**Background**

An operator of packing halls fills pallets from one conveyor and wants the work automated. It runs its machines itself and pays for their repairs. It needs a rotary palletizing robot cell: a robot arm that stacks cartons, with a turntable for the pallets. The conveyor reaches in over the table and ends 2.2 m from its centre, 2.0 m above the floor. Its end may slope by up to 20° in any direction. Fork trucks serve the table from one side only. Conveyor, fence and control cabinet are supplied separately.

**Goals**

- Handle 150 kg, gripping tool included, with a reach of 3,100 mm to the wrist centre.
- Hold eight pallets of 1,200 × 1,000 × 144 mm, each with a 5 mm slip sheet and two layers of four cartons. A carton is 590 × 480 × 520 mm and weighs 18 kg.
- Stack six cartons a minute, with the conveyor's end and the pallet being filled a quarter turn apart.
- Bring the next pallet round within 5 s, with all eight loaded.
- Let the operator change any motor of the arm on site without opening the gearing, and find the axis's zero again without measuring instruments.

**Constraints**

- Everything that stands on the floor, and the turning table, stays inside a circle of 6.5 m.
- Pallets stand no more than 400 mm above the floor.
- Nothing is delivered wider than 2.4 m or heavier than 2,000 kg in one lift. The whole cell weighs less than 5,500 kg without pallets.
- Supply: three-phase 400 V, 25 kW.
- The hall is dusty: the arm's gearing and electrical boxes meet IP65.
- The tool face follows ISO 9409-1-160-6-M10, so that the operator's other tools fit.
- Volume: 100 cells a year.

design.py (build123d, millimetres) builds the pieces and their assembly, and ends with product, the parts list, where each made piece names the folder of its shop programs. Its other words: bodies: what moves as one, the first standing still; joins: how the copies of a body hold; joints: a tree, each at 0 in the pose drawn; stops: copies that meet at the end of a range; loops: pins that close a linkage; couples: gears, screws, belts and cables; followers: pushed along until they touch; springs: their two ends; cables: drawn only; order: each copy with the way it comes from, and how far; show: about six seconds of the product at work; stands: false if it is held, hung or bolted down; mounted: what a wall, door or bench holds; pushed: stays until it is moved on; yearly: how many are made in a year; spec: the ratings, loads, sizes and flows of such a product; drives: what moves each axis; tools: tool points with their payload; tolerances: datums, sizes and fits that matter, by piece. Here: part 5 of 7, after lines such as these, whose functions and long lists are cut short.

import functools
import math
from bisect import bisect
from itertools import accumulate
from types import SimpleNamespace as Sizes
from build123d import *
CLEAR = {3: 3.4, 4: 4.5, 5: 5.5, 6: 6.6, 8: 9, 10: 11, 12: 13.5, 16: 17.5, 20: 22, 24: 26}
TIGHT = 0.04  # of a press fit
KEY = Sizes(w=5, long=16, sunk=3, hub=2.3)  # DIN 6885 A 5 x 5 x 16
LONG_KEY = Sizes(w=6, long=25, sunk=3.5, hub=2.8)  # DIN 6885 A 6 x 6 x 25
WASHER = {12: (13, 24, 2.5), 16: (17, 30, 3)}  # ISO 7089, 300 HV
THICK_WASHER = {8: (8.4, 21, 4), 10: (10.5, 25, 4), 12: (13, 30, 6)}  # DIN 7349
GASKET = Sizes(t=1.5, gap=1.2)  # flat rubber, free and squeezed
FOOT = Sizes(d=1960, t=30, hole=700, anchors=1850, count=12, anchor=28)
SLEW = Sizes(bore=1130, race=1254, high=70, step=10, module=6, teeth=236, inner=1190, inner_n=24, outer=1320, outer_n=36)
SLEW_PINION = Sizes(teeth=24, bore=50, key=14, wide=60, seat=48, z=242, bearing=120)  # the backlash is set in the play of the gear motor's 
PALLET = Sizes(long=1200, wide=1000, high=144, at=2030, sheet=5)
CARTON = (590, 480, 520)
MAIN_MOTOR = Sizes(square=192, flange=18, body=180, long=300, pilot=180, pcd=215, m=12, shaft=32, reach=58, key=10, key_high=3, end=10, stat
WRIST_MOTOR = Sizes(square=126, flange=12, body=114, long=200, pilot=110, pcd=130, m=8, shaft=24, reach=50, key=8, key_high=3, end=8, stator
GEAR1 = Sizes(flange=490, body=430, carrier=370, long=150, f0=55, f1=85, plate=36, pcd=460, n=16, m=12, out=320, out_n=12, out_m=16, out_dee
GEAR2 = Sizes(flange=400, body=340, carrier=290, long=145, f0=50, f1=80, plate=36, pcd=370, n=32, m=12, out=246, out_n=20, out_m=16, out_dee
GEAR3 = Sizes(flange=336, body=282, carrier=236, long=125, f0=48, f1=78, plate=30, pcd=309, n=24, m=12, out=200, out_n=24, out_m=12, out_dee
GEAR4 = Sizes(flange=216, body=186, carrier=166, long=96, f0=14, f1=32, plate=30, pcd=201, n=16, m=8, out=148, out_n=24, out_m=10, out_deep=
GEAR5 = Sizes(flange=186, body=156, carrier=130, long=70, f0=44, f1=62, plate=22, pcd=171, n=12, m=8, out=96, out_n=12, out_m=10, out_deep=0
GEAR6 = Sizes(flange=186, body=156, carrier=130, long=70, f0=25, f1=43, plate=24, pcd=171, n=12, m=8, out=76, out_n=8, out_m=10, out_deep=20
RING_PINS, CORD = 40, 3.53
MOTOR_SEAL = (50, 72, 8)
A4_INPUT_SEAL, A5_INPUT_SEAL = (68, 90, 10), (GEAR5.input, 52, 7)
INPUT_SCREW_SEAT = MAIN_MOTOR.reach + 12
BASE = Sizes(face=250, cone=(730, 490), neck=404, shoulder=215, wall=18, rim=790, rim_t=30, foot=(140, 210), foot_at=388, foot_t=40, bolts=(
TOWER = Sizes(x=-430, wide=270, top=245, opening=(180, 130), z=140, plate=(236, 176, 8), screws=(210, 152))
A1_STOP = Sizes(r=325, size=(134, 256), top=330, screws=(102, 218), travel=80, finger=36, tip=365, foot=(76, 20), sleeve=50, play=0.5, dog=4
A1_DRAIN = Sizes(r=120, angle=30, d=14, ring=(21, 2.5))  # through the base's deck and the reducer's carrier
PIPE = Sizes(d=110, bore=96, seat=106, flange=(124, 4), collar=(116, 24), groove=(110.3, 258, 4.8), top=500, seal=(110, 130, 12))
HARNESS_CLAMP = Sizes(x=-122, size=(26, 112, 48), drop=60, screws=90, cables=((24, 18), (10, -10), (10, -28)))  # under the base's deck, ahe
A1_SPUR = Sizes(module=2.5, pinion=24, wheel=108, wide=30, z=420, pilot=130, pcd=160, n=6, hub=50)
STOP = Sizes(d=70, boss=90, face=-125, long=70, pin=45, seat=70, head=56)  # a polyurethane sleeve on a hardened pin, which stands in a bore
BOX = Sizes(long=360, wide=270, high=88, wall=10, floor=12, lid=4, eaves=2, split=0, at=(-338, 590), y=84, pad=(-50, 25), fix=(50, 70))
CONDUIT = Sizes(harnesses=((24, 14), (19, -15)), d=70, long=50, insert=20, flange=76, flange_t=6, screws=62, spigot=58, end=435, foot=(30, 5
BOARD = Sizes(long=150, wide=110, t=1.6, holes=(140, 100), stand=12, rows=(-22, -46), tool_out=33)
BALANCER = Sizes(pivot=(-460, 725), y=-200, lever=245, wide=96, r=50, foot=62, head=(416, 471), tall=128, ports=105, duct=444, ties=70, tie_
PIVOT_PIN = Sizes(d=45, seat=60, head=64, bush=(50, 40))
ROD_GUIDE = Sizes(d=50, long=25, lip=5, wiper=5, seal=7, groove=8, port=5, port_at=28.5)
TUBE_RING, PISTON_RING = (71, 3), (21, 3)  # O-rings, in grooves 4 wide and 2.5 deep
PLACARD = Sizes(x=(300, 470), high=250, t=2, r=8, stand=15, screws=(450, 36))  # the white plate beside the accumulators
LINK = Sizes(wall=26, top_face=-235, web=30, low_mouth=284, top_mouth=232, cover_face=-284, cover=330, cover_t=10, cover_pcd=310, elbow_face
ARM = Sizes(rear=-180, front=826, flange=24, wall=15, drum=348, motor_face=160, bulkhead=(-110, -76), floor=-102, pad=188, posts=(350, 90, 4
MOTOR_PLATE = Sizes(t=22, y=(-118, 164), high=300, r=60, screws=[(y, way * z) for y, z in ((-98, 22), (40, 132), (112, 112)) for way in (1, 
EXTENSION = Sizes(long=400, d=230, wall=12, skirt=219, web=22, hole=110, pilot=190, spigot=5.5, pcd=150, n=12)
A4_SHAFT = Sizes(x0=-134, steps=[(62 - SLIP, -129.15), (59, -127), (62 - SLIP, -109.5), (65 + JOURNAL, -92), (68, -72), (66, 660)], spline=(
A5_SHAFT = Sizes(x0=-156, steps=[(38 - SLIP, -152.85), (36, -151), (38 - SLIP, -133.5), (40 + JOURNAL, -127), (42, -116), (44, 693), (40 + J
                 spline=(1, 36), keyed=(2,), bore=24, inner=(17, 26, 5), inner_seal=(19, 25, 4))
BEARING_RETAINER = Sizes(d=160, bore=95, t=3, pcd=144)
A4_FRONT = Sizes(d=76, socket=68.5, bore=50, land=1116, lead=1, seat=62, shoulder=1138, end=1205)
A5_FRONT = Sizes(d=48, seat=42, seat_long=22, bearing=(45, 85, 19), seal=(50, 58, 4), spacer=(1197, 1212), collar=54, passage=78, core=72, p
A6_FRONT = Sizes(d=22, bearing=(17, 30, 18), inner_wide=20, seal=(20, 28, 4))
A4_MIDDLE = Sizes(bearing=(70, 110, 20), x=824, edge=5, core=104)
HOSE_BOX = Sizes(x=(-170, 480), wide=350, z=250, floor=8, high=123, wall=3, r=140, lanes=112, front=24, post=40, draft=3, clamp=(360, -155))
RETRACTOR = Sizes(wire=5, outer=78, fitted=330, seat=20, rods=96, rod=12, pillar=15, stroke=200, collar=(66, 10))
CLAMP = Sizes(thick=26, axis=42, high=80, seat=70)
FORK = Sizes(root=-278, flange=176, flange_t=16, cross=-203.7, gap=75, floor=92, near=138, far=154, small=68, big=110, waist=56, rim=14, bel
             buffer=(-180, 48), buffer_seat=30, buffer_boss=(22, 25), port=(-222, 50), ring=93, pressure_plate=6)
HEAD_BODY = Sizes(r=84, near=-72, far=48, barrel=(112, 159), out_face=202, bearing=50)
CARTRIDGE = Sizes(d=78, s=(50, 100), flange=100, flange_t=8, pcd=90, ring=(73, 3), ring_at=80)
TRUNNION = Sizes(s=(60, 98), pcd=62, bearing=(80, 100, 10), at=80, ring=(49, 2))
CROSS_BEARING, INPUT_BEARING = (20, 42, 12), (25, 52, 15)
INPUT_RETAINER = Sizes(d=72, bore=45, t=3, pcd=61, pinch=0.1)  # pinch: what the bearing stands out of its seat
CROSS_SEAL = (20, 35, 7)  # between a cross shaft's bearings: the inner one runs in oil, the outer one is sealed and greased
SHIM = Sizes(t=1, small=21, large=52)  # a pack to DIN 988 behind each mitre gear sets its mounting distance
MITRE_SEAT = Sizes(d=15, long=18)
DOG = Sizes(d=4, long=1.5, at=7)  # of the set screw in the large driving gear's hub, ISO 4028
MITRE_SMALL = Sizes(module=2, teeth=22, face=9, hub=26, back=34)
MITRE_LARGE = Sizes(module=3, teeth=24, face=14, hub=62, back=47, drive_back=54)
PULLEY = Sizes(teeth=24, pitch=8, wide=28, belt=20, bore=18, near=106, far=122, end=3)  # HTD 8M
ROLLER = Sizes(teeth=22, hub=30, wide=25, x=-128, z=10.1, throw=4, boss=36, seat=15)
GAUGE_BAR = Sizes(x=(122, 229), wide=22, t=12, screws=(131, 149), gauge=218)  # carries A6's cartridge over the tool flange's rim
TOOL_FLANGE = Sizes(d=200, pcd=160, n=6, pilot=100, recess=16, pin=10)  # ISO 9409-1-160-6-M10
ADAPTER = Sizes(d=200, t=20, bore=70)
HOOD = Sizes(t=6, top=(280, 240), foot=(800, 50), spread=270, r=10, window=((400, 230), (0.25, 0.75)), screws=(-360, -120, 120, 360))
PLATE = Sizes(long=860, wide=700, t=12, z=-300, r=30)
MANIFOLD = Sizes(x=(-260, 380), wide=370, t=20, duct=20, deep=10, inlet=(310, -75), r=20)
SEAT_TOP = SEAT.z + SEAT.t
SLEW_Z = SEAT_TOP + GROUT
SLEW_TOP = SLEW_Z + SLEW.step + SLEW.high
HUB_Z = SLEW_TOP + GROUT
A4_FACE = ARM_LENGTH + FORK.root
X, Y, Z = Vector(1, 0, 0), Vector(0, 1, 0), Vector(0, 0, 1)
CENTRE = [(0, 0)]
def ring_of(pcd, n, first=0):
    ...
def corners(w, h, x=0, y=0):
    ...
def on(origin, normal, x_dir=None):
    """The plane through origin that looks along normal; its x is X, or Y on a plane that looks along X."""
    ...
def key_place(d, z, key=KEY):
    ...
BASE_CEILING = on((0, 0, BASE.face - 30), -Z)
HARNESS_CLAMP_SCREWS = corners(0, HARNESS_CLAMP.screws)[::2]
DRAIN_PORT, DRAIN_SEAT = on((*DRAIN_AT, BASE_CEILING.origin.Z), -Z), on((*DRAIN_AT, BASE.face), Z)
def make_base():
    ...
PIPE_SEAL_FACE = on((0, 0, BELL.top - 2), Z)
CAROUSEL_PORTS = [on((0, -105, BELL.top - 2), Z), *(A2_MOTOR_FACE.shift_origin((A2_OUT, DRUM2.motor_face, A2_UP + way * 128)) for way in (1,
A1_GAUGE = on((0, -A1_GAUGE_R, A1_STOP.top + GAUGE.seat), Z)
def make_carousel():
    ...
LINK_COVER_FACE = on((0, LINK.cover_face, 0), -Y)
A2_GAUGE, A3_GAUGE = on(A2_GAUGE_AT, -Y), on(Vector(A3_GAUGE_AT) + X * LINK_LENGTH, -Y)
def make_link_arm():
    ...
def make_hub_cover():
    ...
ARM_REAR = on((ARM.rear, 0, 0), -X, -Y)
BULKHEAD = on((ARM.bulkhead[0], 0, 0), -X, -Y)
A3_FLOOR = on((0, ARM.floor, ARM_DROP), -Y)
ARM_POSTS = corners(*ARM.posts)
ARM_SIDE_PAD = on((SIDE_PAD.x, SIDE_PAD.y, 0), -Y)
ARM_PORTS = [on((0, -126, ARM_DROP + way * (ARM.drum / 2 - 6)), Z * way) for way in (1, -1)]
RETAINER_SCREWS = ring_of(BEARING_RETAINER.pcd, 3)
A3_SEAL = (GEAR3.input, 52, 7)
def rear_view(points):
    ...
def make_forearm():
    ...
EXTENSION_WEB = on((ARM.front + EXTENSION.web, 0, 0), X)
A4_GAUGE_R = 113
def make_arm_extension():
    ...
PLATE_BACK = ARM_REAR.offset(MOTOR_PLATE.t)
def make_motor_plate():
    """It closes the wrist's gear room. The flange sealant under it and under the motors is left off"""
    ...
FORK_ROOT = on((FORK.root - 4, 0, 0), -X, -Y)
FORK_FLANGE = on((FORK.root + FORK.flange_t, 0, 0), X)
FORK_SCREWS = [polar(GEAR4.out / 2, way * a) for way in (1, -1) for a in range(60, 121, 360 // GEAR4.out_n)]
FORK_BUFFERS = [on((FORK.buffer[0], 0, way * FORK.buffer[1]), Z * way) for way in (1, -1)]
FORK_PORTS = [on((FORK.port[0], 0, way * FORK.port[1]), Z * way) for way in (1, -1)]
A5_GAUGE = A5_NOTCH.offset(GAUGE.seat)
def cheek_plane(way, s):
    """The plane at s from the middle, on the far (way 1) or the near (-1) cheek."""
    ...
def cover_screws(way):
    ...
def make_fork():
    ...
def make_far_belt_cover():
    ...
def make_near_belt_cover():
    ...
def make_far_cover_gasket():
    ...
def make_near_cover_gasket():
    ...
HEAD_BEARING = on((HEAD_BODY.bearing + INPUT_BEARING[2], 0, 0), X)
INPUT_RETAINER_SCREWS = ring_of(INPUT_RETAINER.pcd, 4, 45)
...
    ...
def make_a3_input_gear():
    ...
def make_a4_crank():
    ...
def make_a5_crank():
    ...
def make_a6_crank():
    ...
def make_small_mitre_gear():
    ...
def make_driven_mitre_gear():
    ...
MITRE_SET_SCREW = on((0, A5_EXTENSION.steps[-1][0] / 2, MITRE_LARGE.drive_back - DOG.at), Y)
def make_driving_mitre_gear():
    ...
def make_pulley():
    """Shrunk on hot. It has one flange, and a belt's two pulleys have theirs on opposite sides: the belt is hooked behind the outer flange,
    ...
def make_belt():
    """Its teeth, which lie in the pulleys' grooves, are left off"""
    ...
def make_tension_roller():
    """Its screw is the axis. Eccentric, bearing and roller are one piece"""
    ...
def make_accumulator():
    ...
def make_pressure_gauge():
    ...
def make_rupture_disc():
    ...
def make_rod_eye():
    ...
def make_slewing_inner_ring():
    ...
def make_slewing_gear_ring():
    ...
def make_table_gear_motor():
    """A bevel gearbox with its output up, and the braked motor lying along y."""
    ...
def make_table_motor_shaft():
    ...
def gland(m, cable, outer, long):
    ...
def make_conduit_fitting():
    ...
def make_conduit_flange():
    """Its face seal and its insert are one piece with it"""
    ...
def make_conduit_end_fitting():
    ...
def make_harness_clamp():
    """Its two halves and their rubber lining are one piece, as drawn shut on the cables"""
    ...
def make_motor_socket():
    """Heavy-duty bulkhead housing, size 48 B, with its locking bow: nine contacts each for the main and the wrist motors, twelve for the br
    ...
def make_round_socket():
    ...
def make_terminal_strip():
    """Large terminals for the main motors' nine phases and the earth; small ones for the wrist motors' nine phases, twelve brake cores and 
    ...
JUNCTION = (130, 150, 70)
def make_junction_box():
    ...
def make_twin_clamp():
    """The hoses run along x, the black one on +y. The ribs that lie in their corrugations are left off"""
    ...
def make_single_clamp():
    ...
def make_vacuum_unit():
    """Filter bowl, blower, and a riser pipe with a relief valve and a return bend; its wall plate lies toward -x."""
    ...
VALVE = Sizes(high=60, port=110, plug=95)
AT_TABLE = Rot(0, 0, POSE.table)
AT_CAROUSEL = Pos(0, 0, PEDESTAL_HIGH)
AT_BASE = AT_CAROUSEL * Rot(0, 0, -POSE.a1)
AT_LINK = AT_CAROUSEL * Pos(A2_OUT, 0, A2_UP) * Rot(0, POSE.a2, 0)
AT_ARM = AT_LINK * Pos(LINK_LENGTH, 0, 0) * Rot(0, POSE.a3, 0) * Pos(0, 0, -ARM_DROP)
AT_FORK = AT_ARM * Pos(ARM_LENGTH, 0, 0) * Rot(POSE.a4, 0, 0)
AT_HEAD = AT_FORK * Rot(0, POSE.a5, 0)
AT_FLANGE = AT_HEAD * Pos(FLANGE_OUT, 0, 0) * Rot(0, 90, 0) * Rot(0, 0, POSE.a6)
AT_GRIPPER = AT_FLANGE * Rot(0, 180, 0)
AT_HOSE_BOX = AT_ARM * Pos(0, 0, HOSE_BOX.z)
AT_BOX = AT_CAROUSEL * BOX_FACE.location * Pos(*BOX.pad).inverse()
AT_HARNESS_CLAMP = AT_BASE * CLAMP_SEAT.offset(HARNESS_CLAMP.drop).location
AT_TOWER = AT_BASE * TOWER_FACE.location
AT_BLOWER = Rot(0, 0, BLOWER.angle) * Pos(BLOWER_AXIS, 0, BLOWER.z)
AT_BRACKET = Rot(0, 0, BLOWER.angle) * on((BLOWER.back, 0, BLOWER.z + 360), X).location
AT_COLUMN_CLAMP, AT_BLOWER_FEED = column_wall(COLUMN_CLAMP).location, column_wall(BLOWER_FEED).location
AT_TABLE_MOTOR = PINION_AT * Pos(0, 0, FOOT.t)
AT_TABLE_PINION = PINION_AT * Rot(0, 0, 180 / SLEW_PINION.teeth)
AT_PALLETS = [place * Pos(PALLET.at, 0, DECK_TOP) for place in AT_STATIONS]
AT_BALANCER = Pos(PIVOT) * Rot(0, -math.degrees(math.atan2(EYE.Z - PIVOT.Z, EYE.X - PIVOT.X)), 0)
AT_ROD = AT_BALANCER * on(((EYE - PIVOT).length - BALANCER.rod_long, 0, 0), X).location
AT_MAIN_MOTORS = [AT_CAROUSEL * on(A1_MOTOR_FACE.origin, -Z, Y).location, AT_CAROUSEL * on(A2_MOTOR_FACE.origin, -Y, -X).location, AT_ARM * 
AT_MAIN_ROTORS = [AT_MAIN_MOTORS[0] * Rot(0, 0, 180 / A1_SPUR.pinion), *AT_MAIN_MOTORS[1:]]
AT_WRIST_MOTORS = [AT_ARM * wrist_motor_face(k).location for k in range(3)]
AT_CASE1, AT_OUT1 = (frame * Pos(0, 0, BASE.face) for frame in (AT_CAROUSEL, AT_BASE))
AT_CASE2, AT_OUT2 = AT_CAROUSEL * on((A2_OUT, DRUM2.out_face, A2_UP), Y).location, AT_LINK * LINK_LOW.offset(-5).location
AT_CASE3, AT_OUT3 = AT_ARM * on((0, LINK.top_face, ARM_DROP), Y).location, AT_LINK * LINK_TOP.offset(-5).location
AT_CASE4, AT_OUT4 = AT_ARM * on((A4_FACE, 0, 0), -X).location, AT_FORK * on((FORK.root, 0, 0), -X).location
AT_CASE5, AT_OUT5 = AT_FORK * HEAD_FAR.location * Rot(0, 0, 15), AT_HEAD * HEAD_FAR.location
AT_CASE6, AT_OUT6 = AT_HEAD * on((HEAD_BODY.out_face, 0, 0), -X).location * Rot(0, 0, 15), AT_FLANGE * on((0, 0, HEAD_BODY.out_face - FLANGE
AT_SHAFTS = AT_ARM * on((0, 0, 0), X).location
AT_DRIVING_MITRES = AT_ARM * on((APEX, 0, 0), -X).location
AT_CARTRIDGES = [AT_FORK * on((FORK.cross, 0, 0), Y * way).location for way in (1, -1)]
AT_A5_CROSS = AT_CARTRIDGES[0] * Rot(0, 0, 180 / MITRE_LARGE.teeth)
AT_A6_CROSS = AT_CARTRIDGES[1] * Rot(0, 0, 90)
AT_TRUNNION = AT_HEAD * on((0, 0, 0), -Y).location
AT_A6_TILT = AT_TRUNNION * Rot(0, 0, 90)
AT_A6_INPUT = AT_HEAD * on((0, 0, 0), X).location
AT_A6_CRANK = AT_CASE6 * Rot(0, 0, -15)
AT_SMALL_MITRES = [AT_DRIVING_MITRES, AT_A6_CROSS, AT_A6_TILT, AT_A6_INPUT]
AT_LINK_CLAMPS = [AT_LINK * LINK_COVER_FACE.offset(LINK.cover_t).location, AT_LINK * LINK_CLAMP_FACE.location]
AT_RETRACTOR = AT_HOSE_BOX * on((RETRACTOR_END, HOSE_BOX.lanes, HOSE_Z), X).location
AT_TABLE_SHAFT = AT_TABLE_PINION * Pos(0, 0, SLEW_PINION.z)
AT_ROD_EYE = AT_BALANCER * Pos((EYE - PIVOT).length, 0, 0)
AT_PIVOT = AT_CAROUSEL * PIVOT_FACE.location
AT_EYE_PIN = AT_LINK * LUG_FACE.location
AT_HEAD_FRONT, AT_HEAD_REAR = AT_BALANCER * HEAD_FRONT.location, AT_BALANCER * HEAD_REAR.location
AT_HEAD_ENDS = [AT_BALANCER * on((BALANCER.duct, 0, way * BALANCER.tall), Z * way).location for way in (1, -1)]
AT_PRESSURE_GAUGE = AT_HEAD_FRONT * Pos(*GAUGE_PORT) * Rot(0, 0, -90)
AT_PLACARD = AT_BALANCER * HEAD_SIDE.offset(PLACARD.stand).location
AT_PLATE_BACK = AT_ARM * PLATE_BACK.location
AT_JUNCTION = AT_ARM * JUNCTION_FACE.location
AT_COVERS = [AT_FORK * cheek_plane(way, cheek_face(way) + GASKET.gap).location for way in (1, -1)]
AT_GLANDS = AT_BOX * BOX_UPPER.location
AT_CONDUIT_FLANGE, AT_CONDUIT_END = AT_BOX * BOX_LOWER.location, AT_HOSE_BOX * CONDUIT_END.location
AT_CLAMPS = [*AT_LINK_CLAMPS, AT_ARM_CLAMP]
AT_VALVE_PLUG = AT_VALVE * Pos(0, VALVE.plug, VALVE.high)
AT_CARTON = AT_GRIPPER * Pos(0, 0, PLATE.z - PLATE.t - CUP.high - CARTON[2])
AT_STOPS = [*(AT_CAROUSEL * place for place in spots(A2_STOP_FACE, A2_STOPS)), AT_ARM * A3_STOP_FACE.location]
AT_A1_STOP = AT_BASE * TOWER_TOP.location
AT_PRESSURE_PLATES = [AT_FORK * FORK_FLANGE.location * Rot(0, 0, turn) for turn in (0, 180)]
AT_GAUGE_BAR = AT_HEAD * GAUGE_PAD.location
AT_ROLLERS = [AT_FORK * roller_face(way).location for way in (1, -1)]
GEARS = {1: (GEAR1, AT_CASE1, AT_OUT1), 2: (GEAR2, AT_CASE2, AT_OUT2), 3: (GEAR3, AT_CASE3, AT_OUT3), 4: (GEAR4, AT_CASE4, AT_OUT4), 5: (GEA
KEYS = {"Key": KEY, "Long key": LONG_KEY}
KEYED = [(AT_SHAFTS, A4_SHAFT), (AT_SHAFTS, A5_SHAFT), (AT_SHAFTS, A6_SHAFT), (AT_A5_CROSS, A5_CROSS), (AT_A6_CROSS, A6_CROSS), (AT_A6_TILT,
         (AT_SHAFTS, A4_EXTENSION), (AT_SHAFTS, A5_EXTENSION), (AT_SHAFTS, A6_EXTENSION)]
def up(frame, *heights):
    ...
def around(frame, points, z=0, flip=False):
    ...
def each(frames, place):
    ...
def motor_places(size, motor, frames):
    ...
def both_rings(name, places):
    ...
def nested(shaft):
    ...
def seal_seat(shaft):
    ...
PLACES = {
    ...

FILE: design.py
    "A1 carrier screw": around(AT_OUT1, ring_of(GEAR1.out, GEAR1.out_n), BASE_CEILING.origin.Z - BASE.face, True),
    "A2 carrier washer": around(AT_OUT2, ring_of(GEAR2.out, GEAR2.out_n), -LINK.web, True),
    "A2 carrier screw": around(AT_OUT2, ring_of(GEAR2.out, GEAR2.out_n), -LINK.web - WASHER[16][2], True),
    "A3 carrier washer": around(AT_OUT3, ring_of(GEAR3.out, GEAR3.out_n), -LINK.web, True),
    "A3 carrier screw": around(AT_OUT3, ring_of(GEAR3.out, GEAR3.out_n), -LINK.web - WASHER[12][2], True),
    "A4 carrier screw": around(AT_FORK * FORK_FLANGE.location, FORK_SCREWS, FORK.pressure_plate),
    **{f"A{k} output seal": [case * Pos(0, 0, gear_inside(gear).front), *around(case, CENTRE, gear.long - gear_inside(gear).front, True)] for k in (4, 5) for gear, case, _ in [GEARS[k]]},
    "A5 carrier screw": around(AT_OUT5, gear_posts(GEAR5), GEAR5.long - GEAR5.out_m),
    "A6 carrier screw": around(AT_FLANGE, ring_of(GEAR6.out, GEAR6.out_n, 22.5), -TOOL_FLANGE.recess),
    "Centre gear screw": around(AT_CAROUSEL, ring_of(A1_SPUR.pcd, A1_SPUR.n), A1_SPUR.z + A1_SPUR.wide - 9),
    **motor_places("Main", MAIN_MOTOR, AT_MAIN_MOTORS),
    **motor_places("Wrist", WRIST_MOTOR, AT_WRIST_MOTORS),
    "Main motor rotor": AT_MAIN_ROTORS,
    "Input gear screw with thread lock": each(AT_MAIN_ROTORS[1:], Pos(0, 0, INPUT_SCREW_SEAT)),
    "Wrist motor rotor": AT_WRIST_MOTORS,
    "Wrist pinion washer": each(AT_WRIST_MOTORS, Pos(0, 0, WRIST_MOTOR.reach + 1)),
    "Wrist pinion screw with thread lock": each(AT_WRIST_MOTORS, Pos(0, 0, WRIST_MOTOR.reach + 4)),
    "Stop buffer": AT_STOPS,
    "Stop pin": AT_STOPS,
    "Stop buffer screw": each(AT_STOPS, Pos(0, 0, STOP.long + 8)),
    "Stop housing screw": around(AT_A1_STOP, corners(*A1_STOP.screws), STOP_HOUSING_SEAT),
    "Wrist buffer": [AT_FORK * plane.location for plane in FORK_BUFFERS],
    "Oil plug": [frame * plane.location for frame, planes in ((AT_BASE, [DRAIN_PORT]), (AT_CAROUSEL, CAROUSEL_PORTS), (AT_ARM, [*ARM_PORTS, PLATE_BACK]), (AT_HEAD, HEAD_PORTS), (AT_FORK, FORK_PORTS)) for plane in planes],
    "Gauge cartridge": [AT_CAROUSEL * A1_GAUGE.location, AT_LINK * A2_GAUGE.location, AT_LINK * A3_GAUGE.location, AT_PRESSURE_PLATES[0] * Pos(0, A4_GAUGE_R, FORK.pressure_plate),
                        AT_FORK * A5_GAUGE.location, AT_GAUGE_BAR * Pos(GAUGE_BAR.gauge, 0, GAUGE_BAR.t)],
    "Gauge bar screw": around(AT_GAUGE_BAR, GAUGE_BAR_SCREWS, GAUGE_BAR.t),
    "Hub cover screw": around(AT_LINK_CLAMPS[0], ring_of(LINK.cover_pcd, 8, 22.5)),
    "Twin clamp": AT_CLAMPS,
    "Twin clamp screw": each(AT_CLAMPS, Pos(0, 0, CLAMP.seat)),
    "Single clamp": [AT_COLUMN_CLAMP, AT_HOSE_BOX * Pos(*HOSE_END, HOSE_BOX.floor)],
    "Conduit flange screw": around(AT_CONDUIT_FLANGE, CONDUIT_SCREWS, CONDUIT.flange_t),
    "Conduit end screw": around(AT_HOSE_BOX, CONDUIT_END_SCREWS, HOSE_BOX.floor),
    "Pipe bush": [*up(AT_BASE, PIPE.top), *around(AT_BASE, CENTRE, BASE.ceiling, True)],
    "Harness clamp spacer": around(AT_HARNESS_CLAMP, HARNESS_CLAMP_SCREWS, -HARNESS_CLAMP.drop),
    "Harness clamp screw": around(AT_HARNESS_CLAMP, HARNESS_CLAMP_SCREWS, HARNESS_CLAMP.size[2]),
    "Pivot bush": up(AT_BALANCER * on((0, 0, 0), Y).location, -BALANCER.wide / 2, BALANCER.wide / 2 - PIVOT_PIN.bush[1]),
    "Tie rod": around(AT_BALANCER * FOOT_FRONT.location, TIES, BALANCER.tie_long - 18),
    "Tie nut": around(AT_HEAD_FRONT, TIES),
    "Accumulator": around(AT_HEAD_REAR, [(0, BALANCER.ports), (0, -BALANCER.ports)]),
    "Box screw": around(AT_BOX, BOX_FIX, BOX.floor),
    "Board standoff": around(AT_BOX, BOARD_SCREWS, BOX.floor),
    "Board screw": around(AT_BOX, BOARD_SCREWS, BOX.floor + BOARD.stand + BOARD.t),
    "Terminal screw": around(AT_BOX, TERMINAL_SCREWS, BOX.floor + 4),
    "Lid screw": around(AT_BOX, BOX_LID_SCREWS, BOX.high + GASKET.gap + BOX.lid),
    "Signal gland": around(AT_GLANDS, SIGNAL_GLANDS),
    "Power gland": around(AT_GLANDS, POWER_GLANDS),
    "Extension washer": around(AT_ARM * EXTENSION_WEB.location, ring_of(EXTENSION.pcd, EXTENSION.n)),
    "Extension screw": around(AT_ARM * EXTENSION_WEB.location, ring_of(EXTENSION.pcd, EXTENSION.n), WASHER[12][2]),
    "Retainer screw": around(AT_ARM * BULKHEAD.location, RETAINER_SCREWS, BEARING_RETAINER.t),
    "Motor plate screw": around(AT_PLATE_BACK, rear_view(MOTOR_PLATE.screws), -9),
    "Dowel": [*around(AT_ARM * ARM_REAR.location, rear_view(MOTOR_PLATE.dowels), -13), AT_GRIPPER * Pos(TOOL_FLANGE.pcd / 2, 0, -12), *around(AT_OUT5, HEAD_DOWELS, -13)],
    **{name: [frame * key_place(d, z, key) for frame, shaft in KEYED for d, z in shaft_keys(shaft, key)] for name, key in KEYS.items()},
    **both_rings("A5 shaft bearing", nested(A4_SHAFT)),
    **both_rings("A6 shaft bearing", nested(A5_SHAFT)),
    **both_rings("Cross bearing", [place for frame, (near, far) in zip((*AT_CARTRIDGES, AT_TRUNNION), (CARTRIDGE.s, CARTRIDGE.s, TRUNNION.s)) for place in up(frame, near, far - CROSS_BEARING[2])]),
    "Cross shaft circlip": [frame * Pos(0, 0, shaft.steps[2][1]) for frame, shaft in KEYED[3:6]],
    "Small mitre gear": AT_SMALL_MITRES,
    "Mitre shim": [*each(AT_SMALL_MITRES, Pos(0, 0, MITRE_SMALL.back)), *up(AT_A5_CROSS, MITRE_LARGE.back)],
    "Input retainer screw": around(AT_HEAD * HEAD_BEARING.location, INPUT_RETAINER_SCREWS, INPUT_RETAINER.t),
    "Bearing cartridge": AT_CARTRIDGES,
    "Cartridge O-ring": each(AT_CARTRIDGES, Pos(0, 0, CARTRIDGE.ring_at)),
    "Cross shaft seal": [frame * Pos(0, 0, s[0] + CROSS_BEARING[2] + CROSS_SEAL[2] + 2) * Rot(180, 0, 0) for frame, s in zip((*AT_CARTRIDGES, AT_TRUNNION), (CARTRIDGE.s, CARTRIDGE.s, TRUNNION.s))],
    "Pulley circlip": [frame * Pos(0, 0, s + PULLEY.wide) for frame, s in ((AT_A5_CROSS, PULLEY.far), (AT_CASE5, PULLEY.far - HEAD_BODY.far), (AT_A6_CROSS, PULLEY.near), (AT_A6_TILT, PULLEY.near))],
    "Tension roller": AT_ROLLERS,
    "Tension roller screw": each(AT_ROLLERS, Pos(0, 0, ROLLER.seat)),
    "Cartridge screw": [place for frame in AT_CARTRIDGES for place in around(frame, ring_of(CARTRIDGE.pcd, 4, 45), CARTRIDGE.s[1])],
    "Trunnion screw": around(AT_TRUNNION, ring_of(TRUNNION.pcd, 6), TRUNNION.s[1]),
    "Pulley": [*up(AT_A5_CROSS, PULLEY.far), *around(AT_CASE5, CENTRE, PULLEY.far + PULLEY.wide - HEAD_BODY.far, True), *up(AT_A6_CROSS, PULLEY.near), *around(AT_A6_TILT, CENTRE, PULLEY.near + PULLEY.wide, True)],
    "Belt": [AT_FORK * cheek_plane(way, s + (PULLEY.wide - PULLEY.belt) / 2).location for way, s in ((1, PULLEY.far), (-1, PULLEY.near))],
    "Cover screw": [place for frame, way in zip(AT_COVERS, (1, -1)) for place in around(frame, cover_screws(way), FORK.cover)],
    "Junction box screw": around(AT_JUNCTION, corners(84, 70), JUNCTION[2]),
    "Spacer sleeve": around(AT_ARM, ARM_POSTS, ARM.pad),
    "Placard spacer": around(AT_PLACARD, PLACARD_SCREWS, -PLACARD.stand),
    "Placard screw": around(AT_PLACARD, PLACARD_SCREWS, PLACARD.t),
    "Hose box screw": around(AT_HOSE_BOX, ARM_POSTS, HOSE_BOX.floor),
    "Floor screw": around(AT_HOSE_BOX, FRONT_SCREWS + HOSE_BOX_POSTS + [HOSE_END], 0, True),
    "Cover washer": around(AT_HOSE_BOX, FRONT_SCREWS + HOSE_BOX_POSTS, HOSE_BOX.floor + HOSE_BOX.high),
    "Hose box cover screw": around(AT_HOSE_BOX, FRONT_SCREWS + HOSE_BOX_POSTS, HOSE_BOX.floor + HOSE_BOX.high + 1.5),
    "Guide rod": around(AT_RETRACTOR, corners(0, RETRACTOR.rods)[::2]),
    "Stop pillar": around(AT_RETRACTOR, corners(0, RETRACTOR.rods)[::2], RETRACTOR.stroke + RETRACTOR.seat),
    "Guide rod screw": around(AT_RETRACTOR, corners(0, RETRACTOR.rods)[::2], HOSE_BOX.x[1] - RETRACTOR_END),
    "Stop washer": around(AT_RETRACTOR, corners(0, RETRACTOR.rods)[::2], 0, True),
    "Stop screw": around(AT_RETRACTOR, corners(0, RETRACTOR.rods)[::2], -1.6, True),
    "Gripper washer": around(AT_GRIPPER, HOOD_HOLES, -ADAPTER.t - HOOD.t, True),
    "Hood washer": around(AT_GRIPPER, HOOD_SCREWS, PLATE.z + HOOD.t),
    "Manifold screw": around(AT_GRIPPER, MANIFOLD_SCREWS, PLATE.z + MANIFOLD.t),
    "Valve screw": around(AT_GRIPPER, VALVE_SCREWS, PLATE.z + MANIFOLD.t + VALVE.high),
    "Suction cup": around(AT_GRIPPER, CUPS, PLATE.z - PLATE.t),

    "Plastic pallet": [AT_PALLETS[k] for k in (5, 6)],
    "Wooden pallet": [AT_PALLETS[k] for k in (3, 0, 1, 4, 7)],
    "Slip sheet": [AT_PALLETS[k] * Pos(0, 0, PALLET.high) for k in (0, 1, 4, 7)],
    "Carton": [*(place for z in (0, CARTON[2]) for place in around(AT_PALLETS[7], corners(CARTON[0] + 6, CARTON[1] + 6), PALLET.high + PALLET.sheet + z)), AT_CARTON],
}
PLACES.update({f"{name} screw": each(PLACES[f"{name} washer"], Pos(0, 0, THICK_WASHER[m][2])) for name, m in (("Strut", 12), ("Spoke", 12), ("Deck", 12), ("Gripper", 10), ("Hood", 8))})


def fitted(name, piece):
    return [place * piece for place in PLACES[name]]


if __name__ == "__main__":
    assembly = Compound(children=[
        Pos() * make_foot_plate(),  # Foot plate-1
        Pos() * make_column_foot(),  # Column foot-1
        Pos() * make_column(),  # Column-1
        *fitted("Gusset", make_gusset()),  # Gusset
        Pos(0, 0, SEAT_TOP) * make_seat_ring(),  # Seat ring-1
        AT_CAROUSEL * make_top_plate(),  # Top plate-1
        AT_BRACKET * make_blower_bracket(),  # Blower bracket-1
        AT_COLUMN_CLAMP * Pos(0, 0, 14) * make_clamp_stud(),  # Clamp stud-1
        AT_BLOWER_FEED * gland(20, 14, 23, 28),  # Feed gland-1
        AT_TABLE_MOTOR * make_table_gear_motor(),  # Table gear motor-1
        AT_TABLE_PINION * Pos(0, 0, FOOT.t) * make_table_motor_shaft(),  # Table motor shaft-1
        *fitted("Gear motor bolt", hexagon_bolt(16, 45)),  # Gear motor bolt
        AT_TABLE_SHAFT * make_table_pinion(),  # Table pinion-1
        AT_TABLE_SHAFT * Pos(0, 0, SLEW_PINION.seat) * ring(17.5, 56, 5),  # Table pinion washer-1
        AT_TABLE_SHAFT * Pos(0, 0, SLEW_PINION.seat + 5) * hexagon_bolt(16, 35),  # Table pinion bolt with thread lock-1
        Pos(0, 0, SLEW_Z) * make_slewing_inner_ring(),  # Slewing inner ring-1
        AT_TABLE * Pos(0, 0, SLEW_Z) * make_slewing_gear_ring(),  # Slewing gear ring-1
        *fitted("Slewing ring screw", cap_screw(16, 100)),  # Slewing ring screw
        Pos(0, 0, SEAT_TOP) * grout(SLEW.bore, SLEW.race, ring_of(SLEW.inner, SLEW.inner_n, 7.5)),  # Seat grout-1
        AT_TABLE * Pos(0, 0, SLEW_TOP) * grout(SLEW.race + 10, SLEW.outer + 50, ring_of(SLEW.outer, SLEW.outer_n)),  # Hub grout-1
        AT_BLOWER * make_vacuum_unit(),  # Vacuum unit-1
        *fitted("Vacuum unit screw", cap_screw(8, 16)),  # Vacuum unit screw
        AT_TABLE * Pos(0, 0, HUB_Z) * make_hub_plate(),  # Hub plate-1
        *fitted("Hub bolt", hexagon_bolt(16, 50)),  # Hub bolt
        *fitted("Spoke", make_spoke()),  # Spoke
        *fitted("Inner beam", make_inner_beam()),  # Inner beam
        *fitted("Outer beam", make_outer_beam()),  # Outer beam
        *fitted("Post", make_post()),  # Post
        *fitted("Collar bar", make_collar_bar()),  # Collar bar
        *fitted("Strut", make_strut()),  # Strut
        *fitted("Deck", make_deck()),  # Deck
        *fitted("Post pad", make_post_pad()),  # Post pad
        *fitted("Strut plate", make_strut_plate()),  # Strut plate
        *fitted("Table lug", make_table_lug()),  # Table lug
        *fitted("Strut washer", ring(*THICK_WASHER[12])),  # Strut washer
        *fitted("Strut screw", cap_screw(12, 25)),  # Strut screw
        *fitted("Spoke washer", ring(*THICK_WASHER[12])),  # Spoke washer
        *fitted("Spoke screw", cap_screw(12, 40)),  # Spoke screw
        *fitted("Deck washer", ring(*THICK_WASHER[12])),  # Deck washer
        *fitted("Deck screw", cap_screw(12, 25)),  # Deck screw
        AT_BASE * make_base(),  # Base-1
        *fitted("Base washer", ring(25, 44, 4)),  # Base washer
        *fitted("Base bolt", hexagon_bolt(24, 80)),  # Base bolt
        AT_BASE * make_cable_pipe(),  # Cable pipe-1
        AT_BASE * Pos(0, 0, PIPE.groove[1] + PIPE.groove[2] / 2) * o_ring(PIPE.groove[0]),  # Pipe O-ring-1
        *fitted("Pipe bush", make_pipe_bush()),  # Pipe bush
        AT_HARNESS_CLAMP * make_harness_clamp(),  # Harness clamp-1
        *fitted("Harness clamp spacer", ring(CLEAR[8], 20, HARNESS_CLAMP.drop)),  # Harness clamp spacer
        *fitted("Harness clamp screw", cap_screw(8, 120)),  # Harness clamp screw
        AT_TOWER * make_connector_plate(),  # Connector plate-1
        *fitted("Connector plate screw", cap_screw(6, 20)),  # Connector plate screw
        AT_TOWER * Pos(*SOCKETS.power[:2], TOWER.plate[2]) * make_motor_socket(),  # Motor socket-1
        *fitted("Socket screw", cap_screw(6, 12)),  # Socket screw
        *fitted("Round socket", make_round_socket()),  # Round socket
        *fitted("Earth screw", cap_screw(5, 8)),  # Earth screw
        AT_A1_STOP * make_stop_housing(),  # Stop housing-1
        *fitted("Stop housing screw", cap_screw(16, 90)),  # Stop housing screw
        AT_A1_STOP * make_stop_finger(),  # Stop finger-1
        AT_A1_STOP * Pos(0, 0, A1_STOP.foot[1]) * ring(A1_STOP.finger - 1, A1_STOP.sleeve, STOP_HOUSING_HIGH - A1_STOP.foot[1]),  # Finger sleeve-1
        AT_BASE * DRAIN_SEAT.offset(-0.375 * A1_DRAIN.ring[1]).location * o_ring(*A1_DRAIN.ring),  # Drain O-ring-1
        AT_CASE1 * gear_case(GEAR1),  # A1 reducer case-1
        AT_OUT1 * gear_carrier(GEAR1, PIPE.collar[0]),  # A1 reducer carrier-1
        *fitted("A1 inner ring", inner_ring(*gear_inside(GEAR1).bearing)),  # A1 inner ring
        *fitted("A1 outer ring", outer_ring(*gear_inside(GEAR1).bearing)),  # A1 outer ring
        *fitted("A1 cycloid disc", gear_disc(GEAR1)),  # A1 cycloid disc
        *fitted("A1 crankshaft", gear_crank(GEAR1)),  # A1 crankshaft
        AT_CASE1 * Pos(0, 0, gear_inside(GEAR1).front) * gear_seal(GEAR1),  # A1 output seal-1
        AT_CASE1 * Pos(0, 0, GEAR1.f1 + 10.4) * o_ring(GEAR1.body - 5.6),  # A1 O-ring-1
        AT_CASE1 * make_a1_input_sleeve(),  # A1 input sleeve-1
        *fitted("A1 case screw", cap_screw(12, 50)),  # A1 case screw
        *fitted("A1 carrier screw", cap_screw(16, 55)),  # A1 carrier screw
        AT_CASE2 * gear_case(GEAR2),  # A2 reducer case-1
        AT_OUT2 * gear_carrier(GEAR2),  # A2 reducer carrier-1
        *fitted("A2 inner ring", inner_ring(*gear_inside(GEAR2).bearing)),  # A2 inner ring
        *fitted("A2 outer ring", outer_ring(*gear_inside(GEAR2).bearing)),  # A2 outer ring
        *fitted("A2 cycloid disc", gear_disc(GEAR2)),  # A2 cycloid disc
        *fitted("A2 crankshaft", gear_crank(GEAR2)),  # A2 crankshaft
        AT_CASE2 * Pos(0, 0, gear_inside(GEAR2).front) * gear_seal(GEAR2),  # A2 output seal-1
        AT_CASE2 * Pos(0, 0, GEAR2.f1 + 10.4) * o_ring(GEAR2.body - 5.6),  # A2 O-ring-1
        AT_MAIN_ROTORS[1] * make_a2_input_gear(),  # A2 input gear-1
        *fitted("A2 case screw", cap_screw(12, 50)),  # A2 case screw
        *fitted("A2 carrier washer", ring(*WASHER[16])),  # A2 carrier washer
        *fitted("A2 carrier screw", cap_screw(16, 55)),  # A2 carrier screw
        AT_CASE3 * gear_case(GEAR3),  # A3 reducer case-1
        AT_OUT3 * gear_carrier(GEAR3),  # A3 reducer carrier-1
        *fitted("A3 inner ring", inner_ring(*gear_inside(GEAR3).bearing)),  # A3 inner ring
        *fitted("A3 outer ring", outer_ring(*gear_inside(GEAR3).bearing)),  # A3 outer ring
        *fitted("A3 cycloid disc", gear_disc(GEAR3)),  # A3 cycloid disc
        *fitted("A3 crankshaft", gear_crank(GEAR3)),  # A3 crankshaft
        AT_CASE3 * Pos(0, 0, gear_inside(GEAR3).front) * gear_seal(GEAR3),  # A3 output seal-1
        AT_CASE3 * Pos(0, 0, GEAR3.f1 + 10.4) * o_ring(GEAR3.body - 5.6),  # A3 O-ring-1
        AT_MAIN_ROTORS[2] * make_a3_input_gear(),  # A3 input gear-1
        *fitted("A3 case screw", cap_screw(12, 50)),  # A3 case screw
        *fitted("A3 carrier washer", ring(*WASHER[12])),  # A3 carrier washer
        *fitted("A3 carrier screw", cap_screw(12, 50)),  # A3 carrier screw
        AT_CASE4 * gear_case(GEAR4),  # A4 reducer case-1
        AT_OUT4 * gear_carrier(GEAR4, A4_FRONT.seat + 5, A4_INPUT_SEAL),  # A4 reducer carrier-1
        *fitted("A4 inner ring", inner_ring(*gear_inside(GEAR4).bearing)),  # A4 inner ring
        *fitted("A4 outer ring", outer_ring(*gear_inside(GEAR4).bearing)),  # A4 outer ring
        *fitted("A4 cycloid disc", gear_disc(GEAR4)),  # A4 cycloid disc
        AT_CASE4 * make_a4_crank(),  # A4 crank-1
        *fitted("A4 output seal", gear_seal(GEAR4)),  # A4 output seal
        AT_OUT4 * Pos(0, 0, GEAR4.long) * Rot(180, 0, 0) * lip_seal(*A4_INPUT_SEAL),  # A4 input seal-1
        *fitted("A4 case screw", cap_screw(8, 35)),  # A4 case screw
        *fitted("A4 carrier screw", cap_screw(10, 40)),  # A4 carrier screw
        AT_CASE5 * gear_case(GEAR5),  # A5 reducer case-1
        AT_OUT5 * gear_carrier(GEAR5, seal=A5_INPUT_SEAL),  # A5 reducer carrier-1
        *fitted("A5 inner ring", inner_ring(*gear_inside(GEAR5).bearing)),  # A5 inner ring
        *fitted("A5 outer ring", outer_ring(*gear_inside(GEAR5).bearing)),  # A5 outer ring
        *fitted("A5 cycloid disc", gear_disc(GEAR5)),  # A5 cycloid disc
        AT_CASE5 * make_a5_crank(),  # A5 crank-1
        *fitted("A5 output seal", gear_seal(GEAR5)),  # A5 output seal
        AT_OUT5 * Pos(0, 0, GEAR5.long) * Rot(180, 0, 0) * lip_seal(*A5_INPUT_SEAL),  # A5 input seal-1
        *fitted("A5 case screw", cap_screw(8, 35)),  # A5 case screw
        *fitted("A5 carrier screw", cap_screw(10, 80)),  # A5 carrier screw
        AT_CASE6 * gear_case(GEAR6),  # A6 reducer case-1
        AT_OUT6 * gear_carrier(GEAR6),  # A6 reducer carrier-1
        *fitted("A6 inner ring", inner_ring(*gear_inside(GEAR6).bearing)),  # A6 inner ring
        *fitted("A6 outer ring", outer_ring(*gear_inside(GEAR6).bearing)),  # A6 outer ring
        *fitted("A6 cycloid disc", gear_disc(GEAR6)),  # A6 cycloid disc
        AT_A6_CRANK * make_a6_crank(),  # A6 crank-1
        AT_CASE6 * Pos(0, 0, gear_inside(GEAR6).front) * gear_seal(GEAR6),  # A6 output seal-1
        AT_CASE6 * Pos(0, 0, GEAR6.f1 + 10.4) * o_ring(GEAR6.body - 5.6),  # A6 O-ring-1
        *fitted("A6 case screw", cap_screw(8, 35)),  # A6 case screw
        *fitted("A6 carrier screw", cap_screw(10, 30)),  # A6 carrier screw
        *fitted("Main motor housing", motor_housing(MAIN_MOTOR)),  # Main motor housing
        *fitted("Main motor cap", motor_cap(MAIN_MOTOR)),  # Main motor cap
        *fitted("Main motor stator", motor_stator(MAIN_MOTOR)),  # Main motor stator
        *fitted("Main motor rotor", motor_rotor(MAIN_MOTOR)),  # Main motor rotor
        *fitted("Main motor brake", motor_brake(MAIN_MOTOR)),  # Main motor brake
        *fitted("Main motor resolver", motor_resolver(MAIN_MOTOR)),  # Main motor resolver
        *fitted("Main motor bearing", motor_ball_bearing(MAIN_MOTOR)),  # Main motor bearing
        *fitted("Main motor seal", motor_shaft_seal(MAIN_MOTOR)),  # Main motor seal
        *fitted("Main motor screw", cap_screw(12, 35)),  # Main motor screw
        *fitted("Wrist motor housing", motor_housing(WRIST_MOTOR)),  # Wrist motor housing
        *fitted("Wrist motor cap", motor_cap(WRIST_MOTOR)),  # Wrist motor cap
        *fitted("Wrist motor stator", motor_stator(WRIST_MOTOR)),  # Wrist motor stator
        *fitted("Wrist motor rotor", motor_rotor(WRIST_MOTOR)),  # Wrist motor rotor
        *fitted("Wrist motor brake", motor_brake(WRIST_MOTOR)),  # Wrist motor brake
        *fitted("Wrist motor resolver", motor_resolver(WRIST_MOTOR)),  # Wrist motor resolver
        *fitted("Wrist motor bearing", motor_ball_bearing(WRIST_MOTOR)),  # Wrist motor bearing
        *fitted("Wrist motor seal", motor_shaft_seal(WRIST_MOTOR)),  # Wrist motor seal
        *fitted("Wrist motor screw", cap_screw(8, 25)),  # Wrist motor screw
        *fitted("Input gear screw with thread lock", cap_screw(10, 30)),  # Input gear screw with thread lock
        AT_CAROUSEL * make_carousel(),  # Carousel-1
        AT_CAROUSEL * Pos(0, 0, A1_SPUR.z) * make_centre_gear(),  # Centre gear-1
        *fitted("Centre gear screw", cap_screw(8, 35)),  # Centre gear screw
        AT_MAIN_ROTORS[0] * Pos(0, 0, 2) * make_a1_pinion(),  # A1 pinion-1
        AT_MAIN_ROTORS[0] * Pos(0, 0, A1_PINION_LONG + 2) * ring(11, 42, 4),  # A1 pinion washer-1
        AT_MAIN_ROTORS[0] * Pos(0, 0, A1_PINION_LONG + 6) * cap_screw(10, 30),  # A1 pinion screw with thread lock-1
        AT_CAROUSEL * PIPE_SEAL_FACE.reverse().location * lip_seal(*PIPE.seal),  # Pipe seal-1
        AT_MAIN_MOTORS[1] * Pos(0, 0, 6) * lip_seal(*MOTOR_SEAL),  # A2 input seal-1
        *fitted("Stop buffer", make_stop_buffer()),  # Stop buffer
        *fitted("Stop pin", make_stop_pin()),  # Stop pin
        *fitted("Stop buffer screw", cap_screw(16, 180)),  # Stop buffer screw
        *fitted("Oil plug", make_oil_plug()),  # Oil plug
        *fitted("Gauge cartridge", make_gauge_cartridge()),  # Gauge cartridge
        AT_BOX * make_converter_box(),  # Converter box-1
        *fitted("Box screw", cap_screw(8, 20)),  # Box screw
        *fitted("Board standoff", standoff(5.5, BOARD.stand, 3, 6, 6)),  # Board standoff
        AT_BOX * Pos(BOARD_X, BOARD_Y, BOX.floor + BOARD.stand) * make_converter_board(),  # Converter board-1
        *fitted("Board screw", cap_screw(3, 6)),  # Board screw
        AT_BOX * Pos(STRIP_X, 0, BOX.floor) * make_terminal_strip(),  # Terminal strip-1
        *fitted("Terminal screw", cap_screw(3, 10)),  # Terminal screw
        *fitted("Signal gland", gland(16, 10, 19, 24)),  # Signal gland
        *fitted("Power gland", gland(20, 14, 23, 28)),  # Power gland
        AT_GLANDS * Pos(*HARNESS_GLAND[0]) * gland(32, 24, 35, 34),  # Harness gland-1
        AT_CONDUIT_FLANGE * make_conduit_flange(),  # Conduit flange-1
        *fitted("Conduit flange screw", cap_screw(5, 16)),  # Conduit flange screw
        AT_CONDUIT_END * make_conduit_end_fitting(),  # Conduit end fitting-1
        *fitted("Conduit end screw", cap_screw(6, 20)),  # Conduit end screw
        AT_VALVE_PLUG * make_conduit_fitting(),  # Conduit fitting-1
        AT_BOX * Pos(0, 0, BOX.high) * make_lid_gasket(),  # Lid gasket-1
        AT_BOX * Pos(0, 0, BOX.high + GASKET.gap) * make_converter_lid(),  # Converter lid-1
        *fitted("Lid screw", cap_screw(5, 16)),  # Lid screw
        AT_BALANCER * make_balancer_foot(),  # Balancer foot-1
        *fitted("Pivot bush", ring(PIVOT_PIN.d + 0.08, PIVOT_PIN.bush[0] + TIGHT, PIVOT_PIN.bush[1])),  # Pivot bush
        AT_BALANCER * FOOT_FRONT.offset(-BALANCER.sunk).location * make_balancer_tube(),  # Balancer tube-1
        AT_BALANCER * make_balancer_head(),  # Balancer head-1
        *fitted("Tie rod", make_tie_rod()),  # Tie rod
        *fitted("Tie nut", make_tie_nut()),  # Tie nut
        AT_HEAD_REAR * Pos(0, 0, 7 - BALANCER.sunk) * o_ring(*TUBE_RING),  # Tube O-ring-1
        AT_HEAD_FRONT * Pos(0, 0, -ROD_GUIDE.wiper - ROD_GUIDE.lip - ROD_GUIDE.seal) * ring(BALANCER.rod - 2 * SQUEEZE, ROD_GUIDE.d, ROD_GUIDE.seal),  # Rod seal-1
        AT_HEAD_REAR * Pos(0, 0, -BALANCER.sunk - ROD_GUIDE.long) * ring(BALANCER.rod + 0.08, ROD_GUIDE.d + TIGHT, ROD_GUIDE.long),  # Guide bush-1
        AT_HEAD_FRONT * Pos(0, 0, -ROD_GUIDE.wiper) * lip_seal(BALANCER.rod, ROD_GUIDE.d, ROD_GUIDE.wiper, SQUEEZE / 2),  # Rod wiper-1
        *fitted("Accumulator", make_accumulator()),  # Accumulator
        AT_PRESSURE_GAUGE * make_pressure_gauge(),  # Pressure gauge-1
        AT_HEAD_ENDS[0] * make_oil_plug(),  # Duct plug-1
        AT_HEAD_ENDS[1] * make_rupture_disc(),  # Rupture disc-1
        AT_PLACARD * make_placard(),  # Placard-1
        *fitted("Placard spacer", ring(CLEAR[6], 16, PLACARD.stand)),  # Placard spacer
        *fitted("Placard screw", cap_screw(6, 25)),  # Placard screw
        AT_ARM * ARM_SIDE_PAD.location * cap_screw(10, 12),  # Blanking screw-1
        AT_ROD * make_piston_rod(),  # Piston rod-1
        AT_ROD * make_piston(),  # Piston-1
        AT_ROD * Pos(0, 0, BALANCER.piston - 2) * o_ring(*PISTON_RING),  # Piston O-ring-1
        AT_ROD * Pos(0, 0, 9) * ring(BALANCER.bore - 10, BALANCER.bore + 2 * SQUEEZE, 8),  # Piston seal-1
        AT_ROD_EYE * make_rod_eye(),  # Rod eye-1
        AT_PIVOT * make_pivot_pin(),  # Pivot pin-1
        AT_PIVOT * Pos(0, 0, BALANCER.wide + 8.5) * cap_screw(16, 200),  # Pivot screw-1
        AT_EYE_PIN * make_eye_pin(),  # Eye pin-1
        AT_EYE_PIN * Pos(0, 0, EYE_CLIP) * circlip(BALANCER.eye_pin),  # Eye pin circlip-1
        AT_LINK * make_link_arm(),  # Link arm-1
        AT_LINK * LINK_COVER_FACE.location * make_hub_cover(),  # Hub cover-1
        *fitted("Hub cover screw", cap_screw(6, 20)),  # Hub cover screw
        *fitted("Twin clamp", make_twin_clamp()),  # Twin clamp
        *fitted("Twin clamp screw", cap_screw(10, 90)),  # Twin clamp screw
        AT_HOSE_BOX * Pos(*HOSE_BOX.clamp, HOSE_BOX.floor) * make_tie_nut(),  # Clamp nut-1
        *fitted("Single clamp", make_single_clamp()),  # Single clamp
        AT_ARM * make_forearm(),  # Forearm-1
        AT_ARM * make_arm_extension(),  # Arm extension-1
        *fitted("Extension washer", ring(*WASHER[12])),  # Extension washer
        *fitted("Extension screw", cap_screw(12, 55)),  # Extension screw
        AT_ARM * make_motor_plate(),  # Motor plate-1
        *fitted("Motor plate screw", cap_screw(8, 25)),  # Motor plate screw
        *fitted("Dowel", make_dowel()),  # Dowel
        AT_ARM * A3_FLOOR.offset(-A3_SEAL[2] - 1).location * lip_seal(*A3_SEAL),  # A3 input seal-1
        AT_SHAFTS * Pos(0, 0, ARM.bulkhead[0] + A4_SHAFT.bearing[2] + A4_SHAFT.seal[2] + 1) * Rot(180, 0, 0) * lip_seal(*A4_SHAFT.seal),  # A4 shaft seal-1
        AT_SHAFTS * make_a4_shaft(),  # A4 shaft-1
        AT_SHAFTS * make_a4_extension_shaft(),  # A4 extension shaft-1
        AT_SHAFTS * Pos(0, 0, wheel_x(0)) * make_a4_wheel(),  # A4 wheel-1
        AT_WRIST_MOTORS[0] * Pos(0, 0, 2) * make_a4_pinion(),  # A4 pinion-1
        AT_SHAFTS * make_a5_shaft(),  # A5 shaft-1
        AT_SHAFTS * make_a5_extension_shaft(),  # A5 extension shaft-1
        AT_SHAFTS * Pos(0, 0, wheel_x(1)) * make_a5_wheel(),  # A5 wheel-1
        AT_WRIST_MOTORS[1] * Pos(0, 0, 2) * make_a5_pinion(),  # A5 pinion-1
        AT_SHAFTS * make_a6_shaft(),  # A6 shaft-1
        AT_SHAFTS * make_a6_extension_shaft(),  # A6 extension shaft-1
        AT_SHAFTS * Pos(0, 0, wheel_x(2)) * make_a6_wheel(),  # A6 wheel-1
        AT_WRIST_MOTORS[2] * Pos(0, 0, 2) * make_a6_pinion(),  # A6 pinion-1
        *fitted("Wrist pinion washer", ring(9, 30, 3)),  # Wrist pinion washer
        *fitted("Wrist pinion screw with thread lock", cap_screw(8, 20)),  # Wrist pinion screw with thread lock
        *fitted("Key", parallel_key(KEY)),  # Key
        *fitted("Long key", parallel_key(LONG_KEY)),  # Long key
        AT_SHAFTS * Pos(0, 0, ARM.bulkhead[0]) * inner_ring(*A4_SHAFT.bearing),  # A4 shaft bearing inner ring-1
        AT_SHAFTS * Pos(0, 0, ARM.bulkhead[0]) * outer_ring(*A4_SHAFT.bearing),  # A4 shaft bearing outer ring-1
        AT_SHAFTS * Pos(0, 0, A4_MIDDLE.x) * inner_ring(*A4_MIDDLE.bearing),  # A4 middle bearing inner ring-1
        AT_SHAFTS * Pos(0, 0, A4_MIDDLE.x) * outer_ring(*A4_MIDDLE.bearing),  # A4 middle bearing outer ring-1
        AT_SHAFTS * Pos(0, 0, A4_MIDDLE.x) * Rot(180, 0, 0) * circlip(A4_MIDDLE.bearing[0]),  # A4 middle circlip-1
        *fitted("A5 shaft bearing inner ring", inner_ring(*A4_SHAFT.inner)),  # A5 shaft bearing inner ring
        *fitted("A5 shaft bearing outer ring", outer_ring(*A4_SHAFT.inner)),  # A5 shaft bearing outer ring
        *fitted("A6 shaft bearing inner ring", inner_ring(*A5_SHAFT.inner)),  # A6 shaft bearing inner ring
        *fitted("A6 shaft bearing outer ring", outer_ring(*A5_SHAFT.inner)),  # A6 shaft bearing outer ring
        AT_SHAFTS * Pos(0, 0, spline_of(A4_SHAFT).end) * circlip(A4_SHAFT.inner[0]),  # A5 shaft circlip-1
        AT_SHAFTS * Pos(0, 0, spline_of(A5_SHAFT).end) * circlip(A5_SHAFT.inner[0]),  # A6 shaft circlip-1
        AT_SHAFTS * Pos(0, 0, A4_FACE) * inner_ring(*A5_FRONT.bearing),  # A5 front bearing inner ring-1
        AT_SHAFTS * Pos(0, 0, A4_FACE) * outer_ring(*A5_FRONT.bearing),  # A5 front bearing outer ring-1
        AT_SHAFTS * Pos(0, 0, A6_EXTENSION.steps[1][1]) * inner_ring(*A6_FRONT.bearing[:2], A6_FRONT.inner_wide),  # A6 front bearing inner ring-1
        AT_SHAFTS * Pos(0, 0, A6_BEARING_X) * outer_ring(*A6_FRONT.bearing),  # A6 front bearing outer ring-1
        AT_SHAFTS * Pos(0, 0, SNAP_RING_X) * make_snap_ring(),  # A6 front snap ring-1
        AT_SHAFTS * Pos(0, 0, A5_SEAL_X) * turning_seal(*A5_FRONT.seal),  # A5 front seal-1
        AT_SHAFTS * Pos(0, 0, A6_SEAL_X) * turning_seal(*A6_FRONT.seal),  # A6 front seal-1
        seal_seat(A4_SHAFT) * lip_seal(*A4_SHAFT.inner_seal),  # A5 shaft seal-1
        seal_seat(A5_SHAFT) * lip_seal(*A5_SHAFT.inner_seal),  # A6 shaft seal-1
        AT_SHAFTS * Pos(0, 0, wheel_x(0)) * Rot(180, 0, 0) * circlip(62),  # A4 wheel circlip-1
        AT_SHAFTS * Pos(0, 0, wheel_x(1)) * Rot(180, 0, 0) * circlip(38),  # A5 wheel circlip-1
        AT_SHAFTS * Pos(0, 0, wheel_x(2)) * Rot(180, 0, 0) * circlip(15),  # A6 wheel circlip-1
        AT_ARM * BULKHEAD.location * make_bearing_retainer(),  # Bearing retainer-1
        *fitted("Retainer screw", cap_screw(5, 12)),  # Retainer screw
        AT_JUNCTION * make_junction_box(),  # Junction box-1
        *fitted("Junction box screw", cap_screw(6, 80)),  # Junction box screw
        AT_FORK * make_fork(),  # Fork-1
        AT_FORK * FORK_ROOT.offset(-4 - 0.375 * CORD).location * o_ring(FORK.ring),  # Fork O-ring-1

        AT_PRESSURE_PLATES[0] * make_gauge_plate(),  # Gauge plate-1
        AT_PRESSURE_PLATES[1] * make_pressure_plate(),  # Pressure plate-1
        AT_HEAD * make_tilting_body(),  # Tilting body-1
        AT_GAUGE_BAR * make_gauge_bar(),  # Gauge bar-1
        *fitted("Gauge bar screw", cap_screw(6, 25)),  # Gauge bar screw
        AT_SHAFTS * make_bearing_spacer(),  # Bearing spacer-1
        AT_DRIVING_MITRES * make_driving_mitre_gear(),  # Driving mitre gear-1
        AT_DRIVING_MITRES * MITRE_SET_SCREW.offset(8 - DOG.long).location * make_set_screw(),  # Mitre set screw with thread lock-1
        AT_A5_CROSS * make_driven_mitre_gear(),  # Driven mitre gear-1
        *fitted("Small mitre gear", make_small_mitre_gear()),  # Small mitre gear
        *fitted("Mitre shim", ring(MITRE_SEAT.d + 0.1, SHIM.small, SHIM.t)),  # Mitre shim
        AT_SHAFTS * Pos(0, 0, A5_SHIM_X) * ring(A5_FRONT.seat + 0.1, SHIM.large, A5_GEAR_X - A5_SHIM_X),  # Driving mitre shim-1
        AT_A5_CROSS * make_a5_cross_shaft(),  # A5 cross shaft-1
        AT_A6_CROSS * make_a6_cross_shaft(),  # A6 cross shaft-1
        AT_A6_TILT * make_a6_tilt_shaft(),  # A6 tilt shaft-1
        AT_A6_INPUT * make_a6_input_shaft(),  # A6 input shaft-1
        *fitted("Bearing cartridge", make_bearing_cartridge()),  # Bearing cartridge
        *fitted("Cartridge screw", cap_screw(5, 16)),  # Cartridge screw
        AT_TRUNNION * make_trunnion(),  # Trunnion-1
        *fitted("Trunnion screw", cap_screw(6, 50)),  # Trunnion screw
        AT_TRUNNION * Pos(0, 0, TRUNNION.s[0] - 0.375 * TRUNNION.ring[1]) * o_ring(*TRUNNION.ring),  # Trunnion O-ring-1
        *fitted("Cartridge O-ring", o_ring(*CARTRIDGE.ring)),  # Cartridge O-ring
        *fitted("Cross shaft seal", lip_seal(*CROSS_SEAL)),  # Cross shaft seal
        *fitted("Cross bearing inner ring", inner_ring(*CROSS_BEARING)),  # Cross bearing inner ring
        *fitted("Cross bearing outer ring", outer_ring(*CROSS_BEARING)),  # Cross bearing outer ring
        *fitted("Cross shaft circlip", circlip(CROSS_BEARING[0])),  # Cross shaft circlip
        AT_TRUNNION * Pos(0, 0, TRUNNION.at) * inner_ring(*TRUNNION.bearing),  # Trunnion bearing inner ring-1
        AT_TRUNNION * Pos(0, 0, TRUNNION.at) * outer_ring(*TRUNNION.bearing),  # Trunnion bearing outer ring-1
        AT_A6_INPUT * Pos(0, 0, HEAD_BODY.bearing) * inner_ring(*INPUT_BEARING),  # A6 input bearing inner ring-1
        AT_A6_INPUT * Pos(0, 0, HEAD_BODY.bearing) * outer_ring(*INPUT_BEARING),  # A6 input bearing outer ring-1
        AT_HEAD * HEAD_BEARING.location * circlip(INPUT_BEARING[0]),  # A6 input circlip-1
        AT_HEAD * HEAD_BEARING.location * make_input_retainer(),  # Input retainer-1
        *fitted("Input retainer screw", cap_screw(4, 12)),  # Input retainer screw
        *fitted("Pulley", make_pulley()),  # Pulley
        *fitted("Belt", make_belt()),  # Belt
        *fitted("Pulley circlip", circlip(PULLEY.bore)),  # Pulley circlip
        *fitted("Tension roller", make_tension_roller()),  # Tension roller
        *fitted("Tension roller screw", cap_screw(10, 35)),  # Tension roller screw
        AT_COVERS[0] * Pos(0, 0, -GASKET.gap) * make_far_cover_gasket(),  # Far cover gasket-1
        AT_COVERS[1] * Pos(0, 0, -GASKET.gap) * make_near_cover_gasket(),  # Near cover gasket-1
        AT_COVERS[0] * make_far_belt_cover(),  # Far belt cover-1
        AT_COVERS[1] * make_near_belt_cover(),  # Near belt cover-1
        *fitted("Cover screw", cap_screw(5, 20)),  # Cover screw
        *fitted("Wrist buffer", make_wrist_buffer()),  # Wrist buffer
        AT_FLANGE * make_tool_flange(),  # Tool flange-1
        *fitted("Spacer sleeve", ring(CLEAR[10], 25, HOSE_BOX.z - ARM.pad)),  # Spacer sleeve
        *fitted("Hose box screw", cap_screw(10, 90)),  # Hose box screw
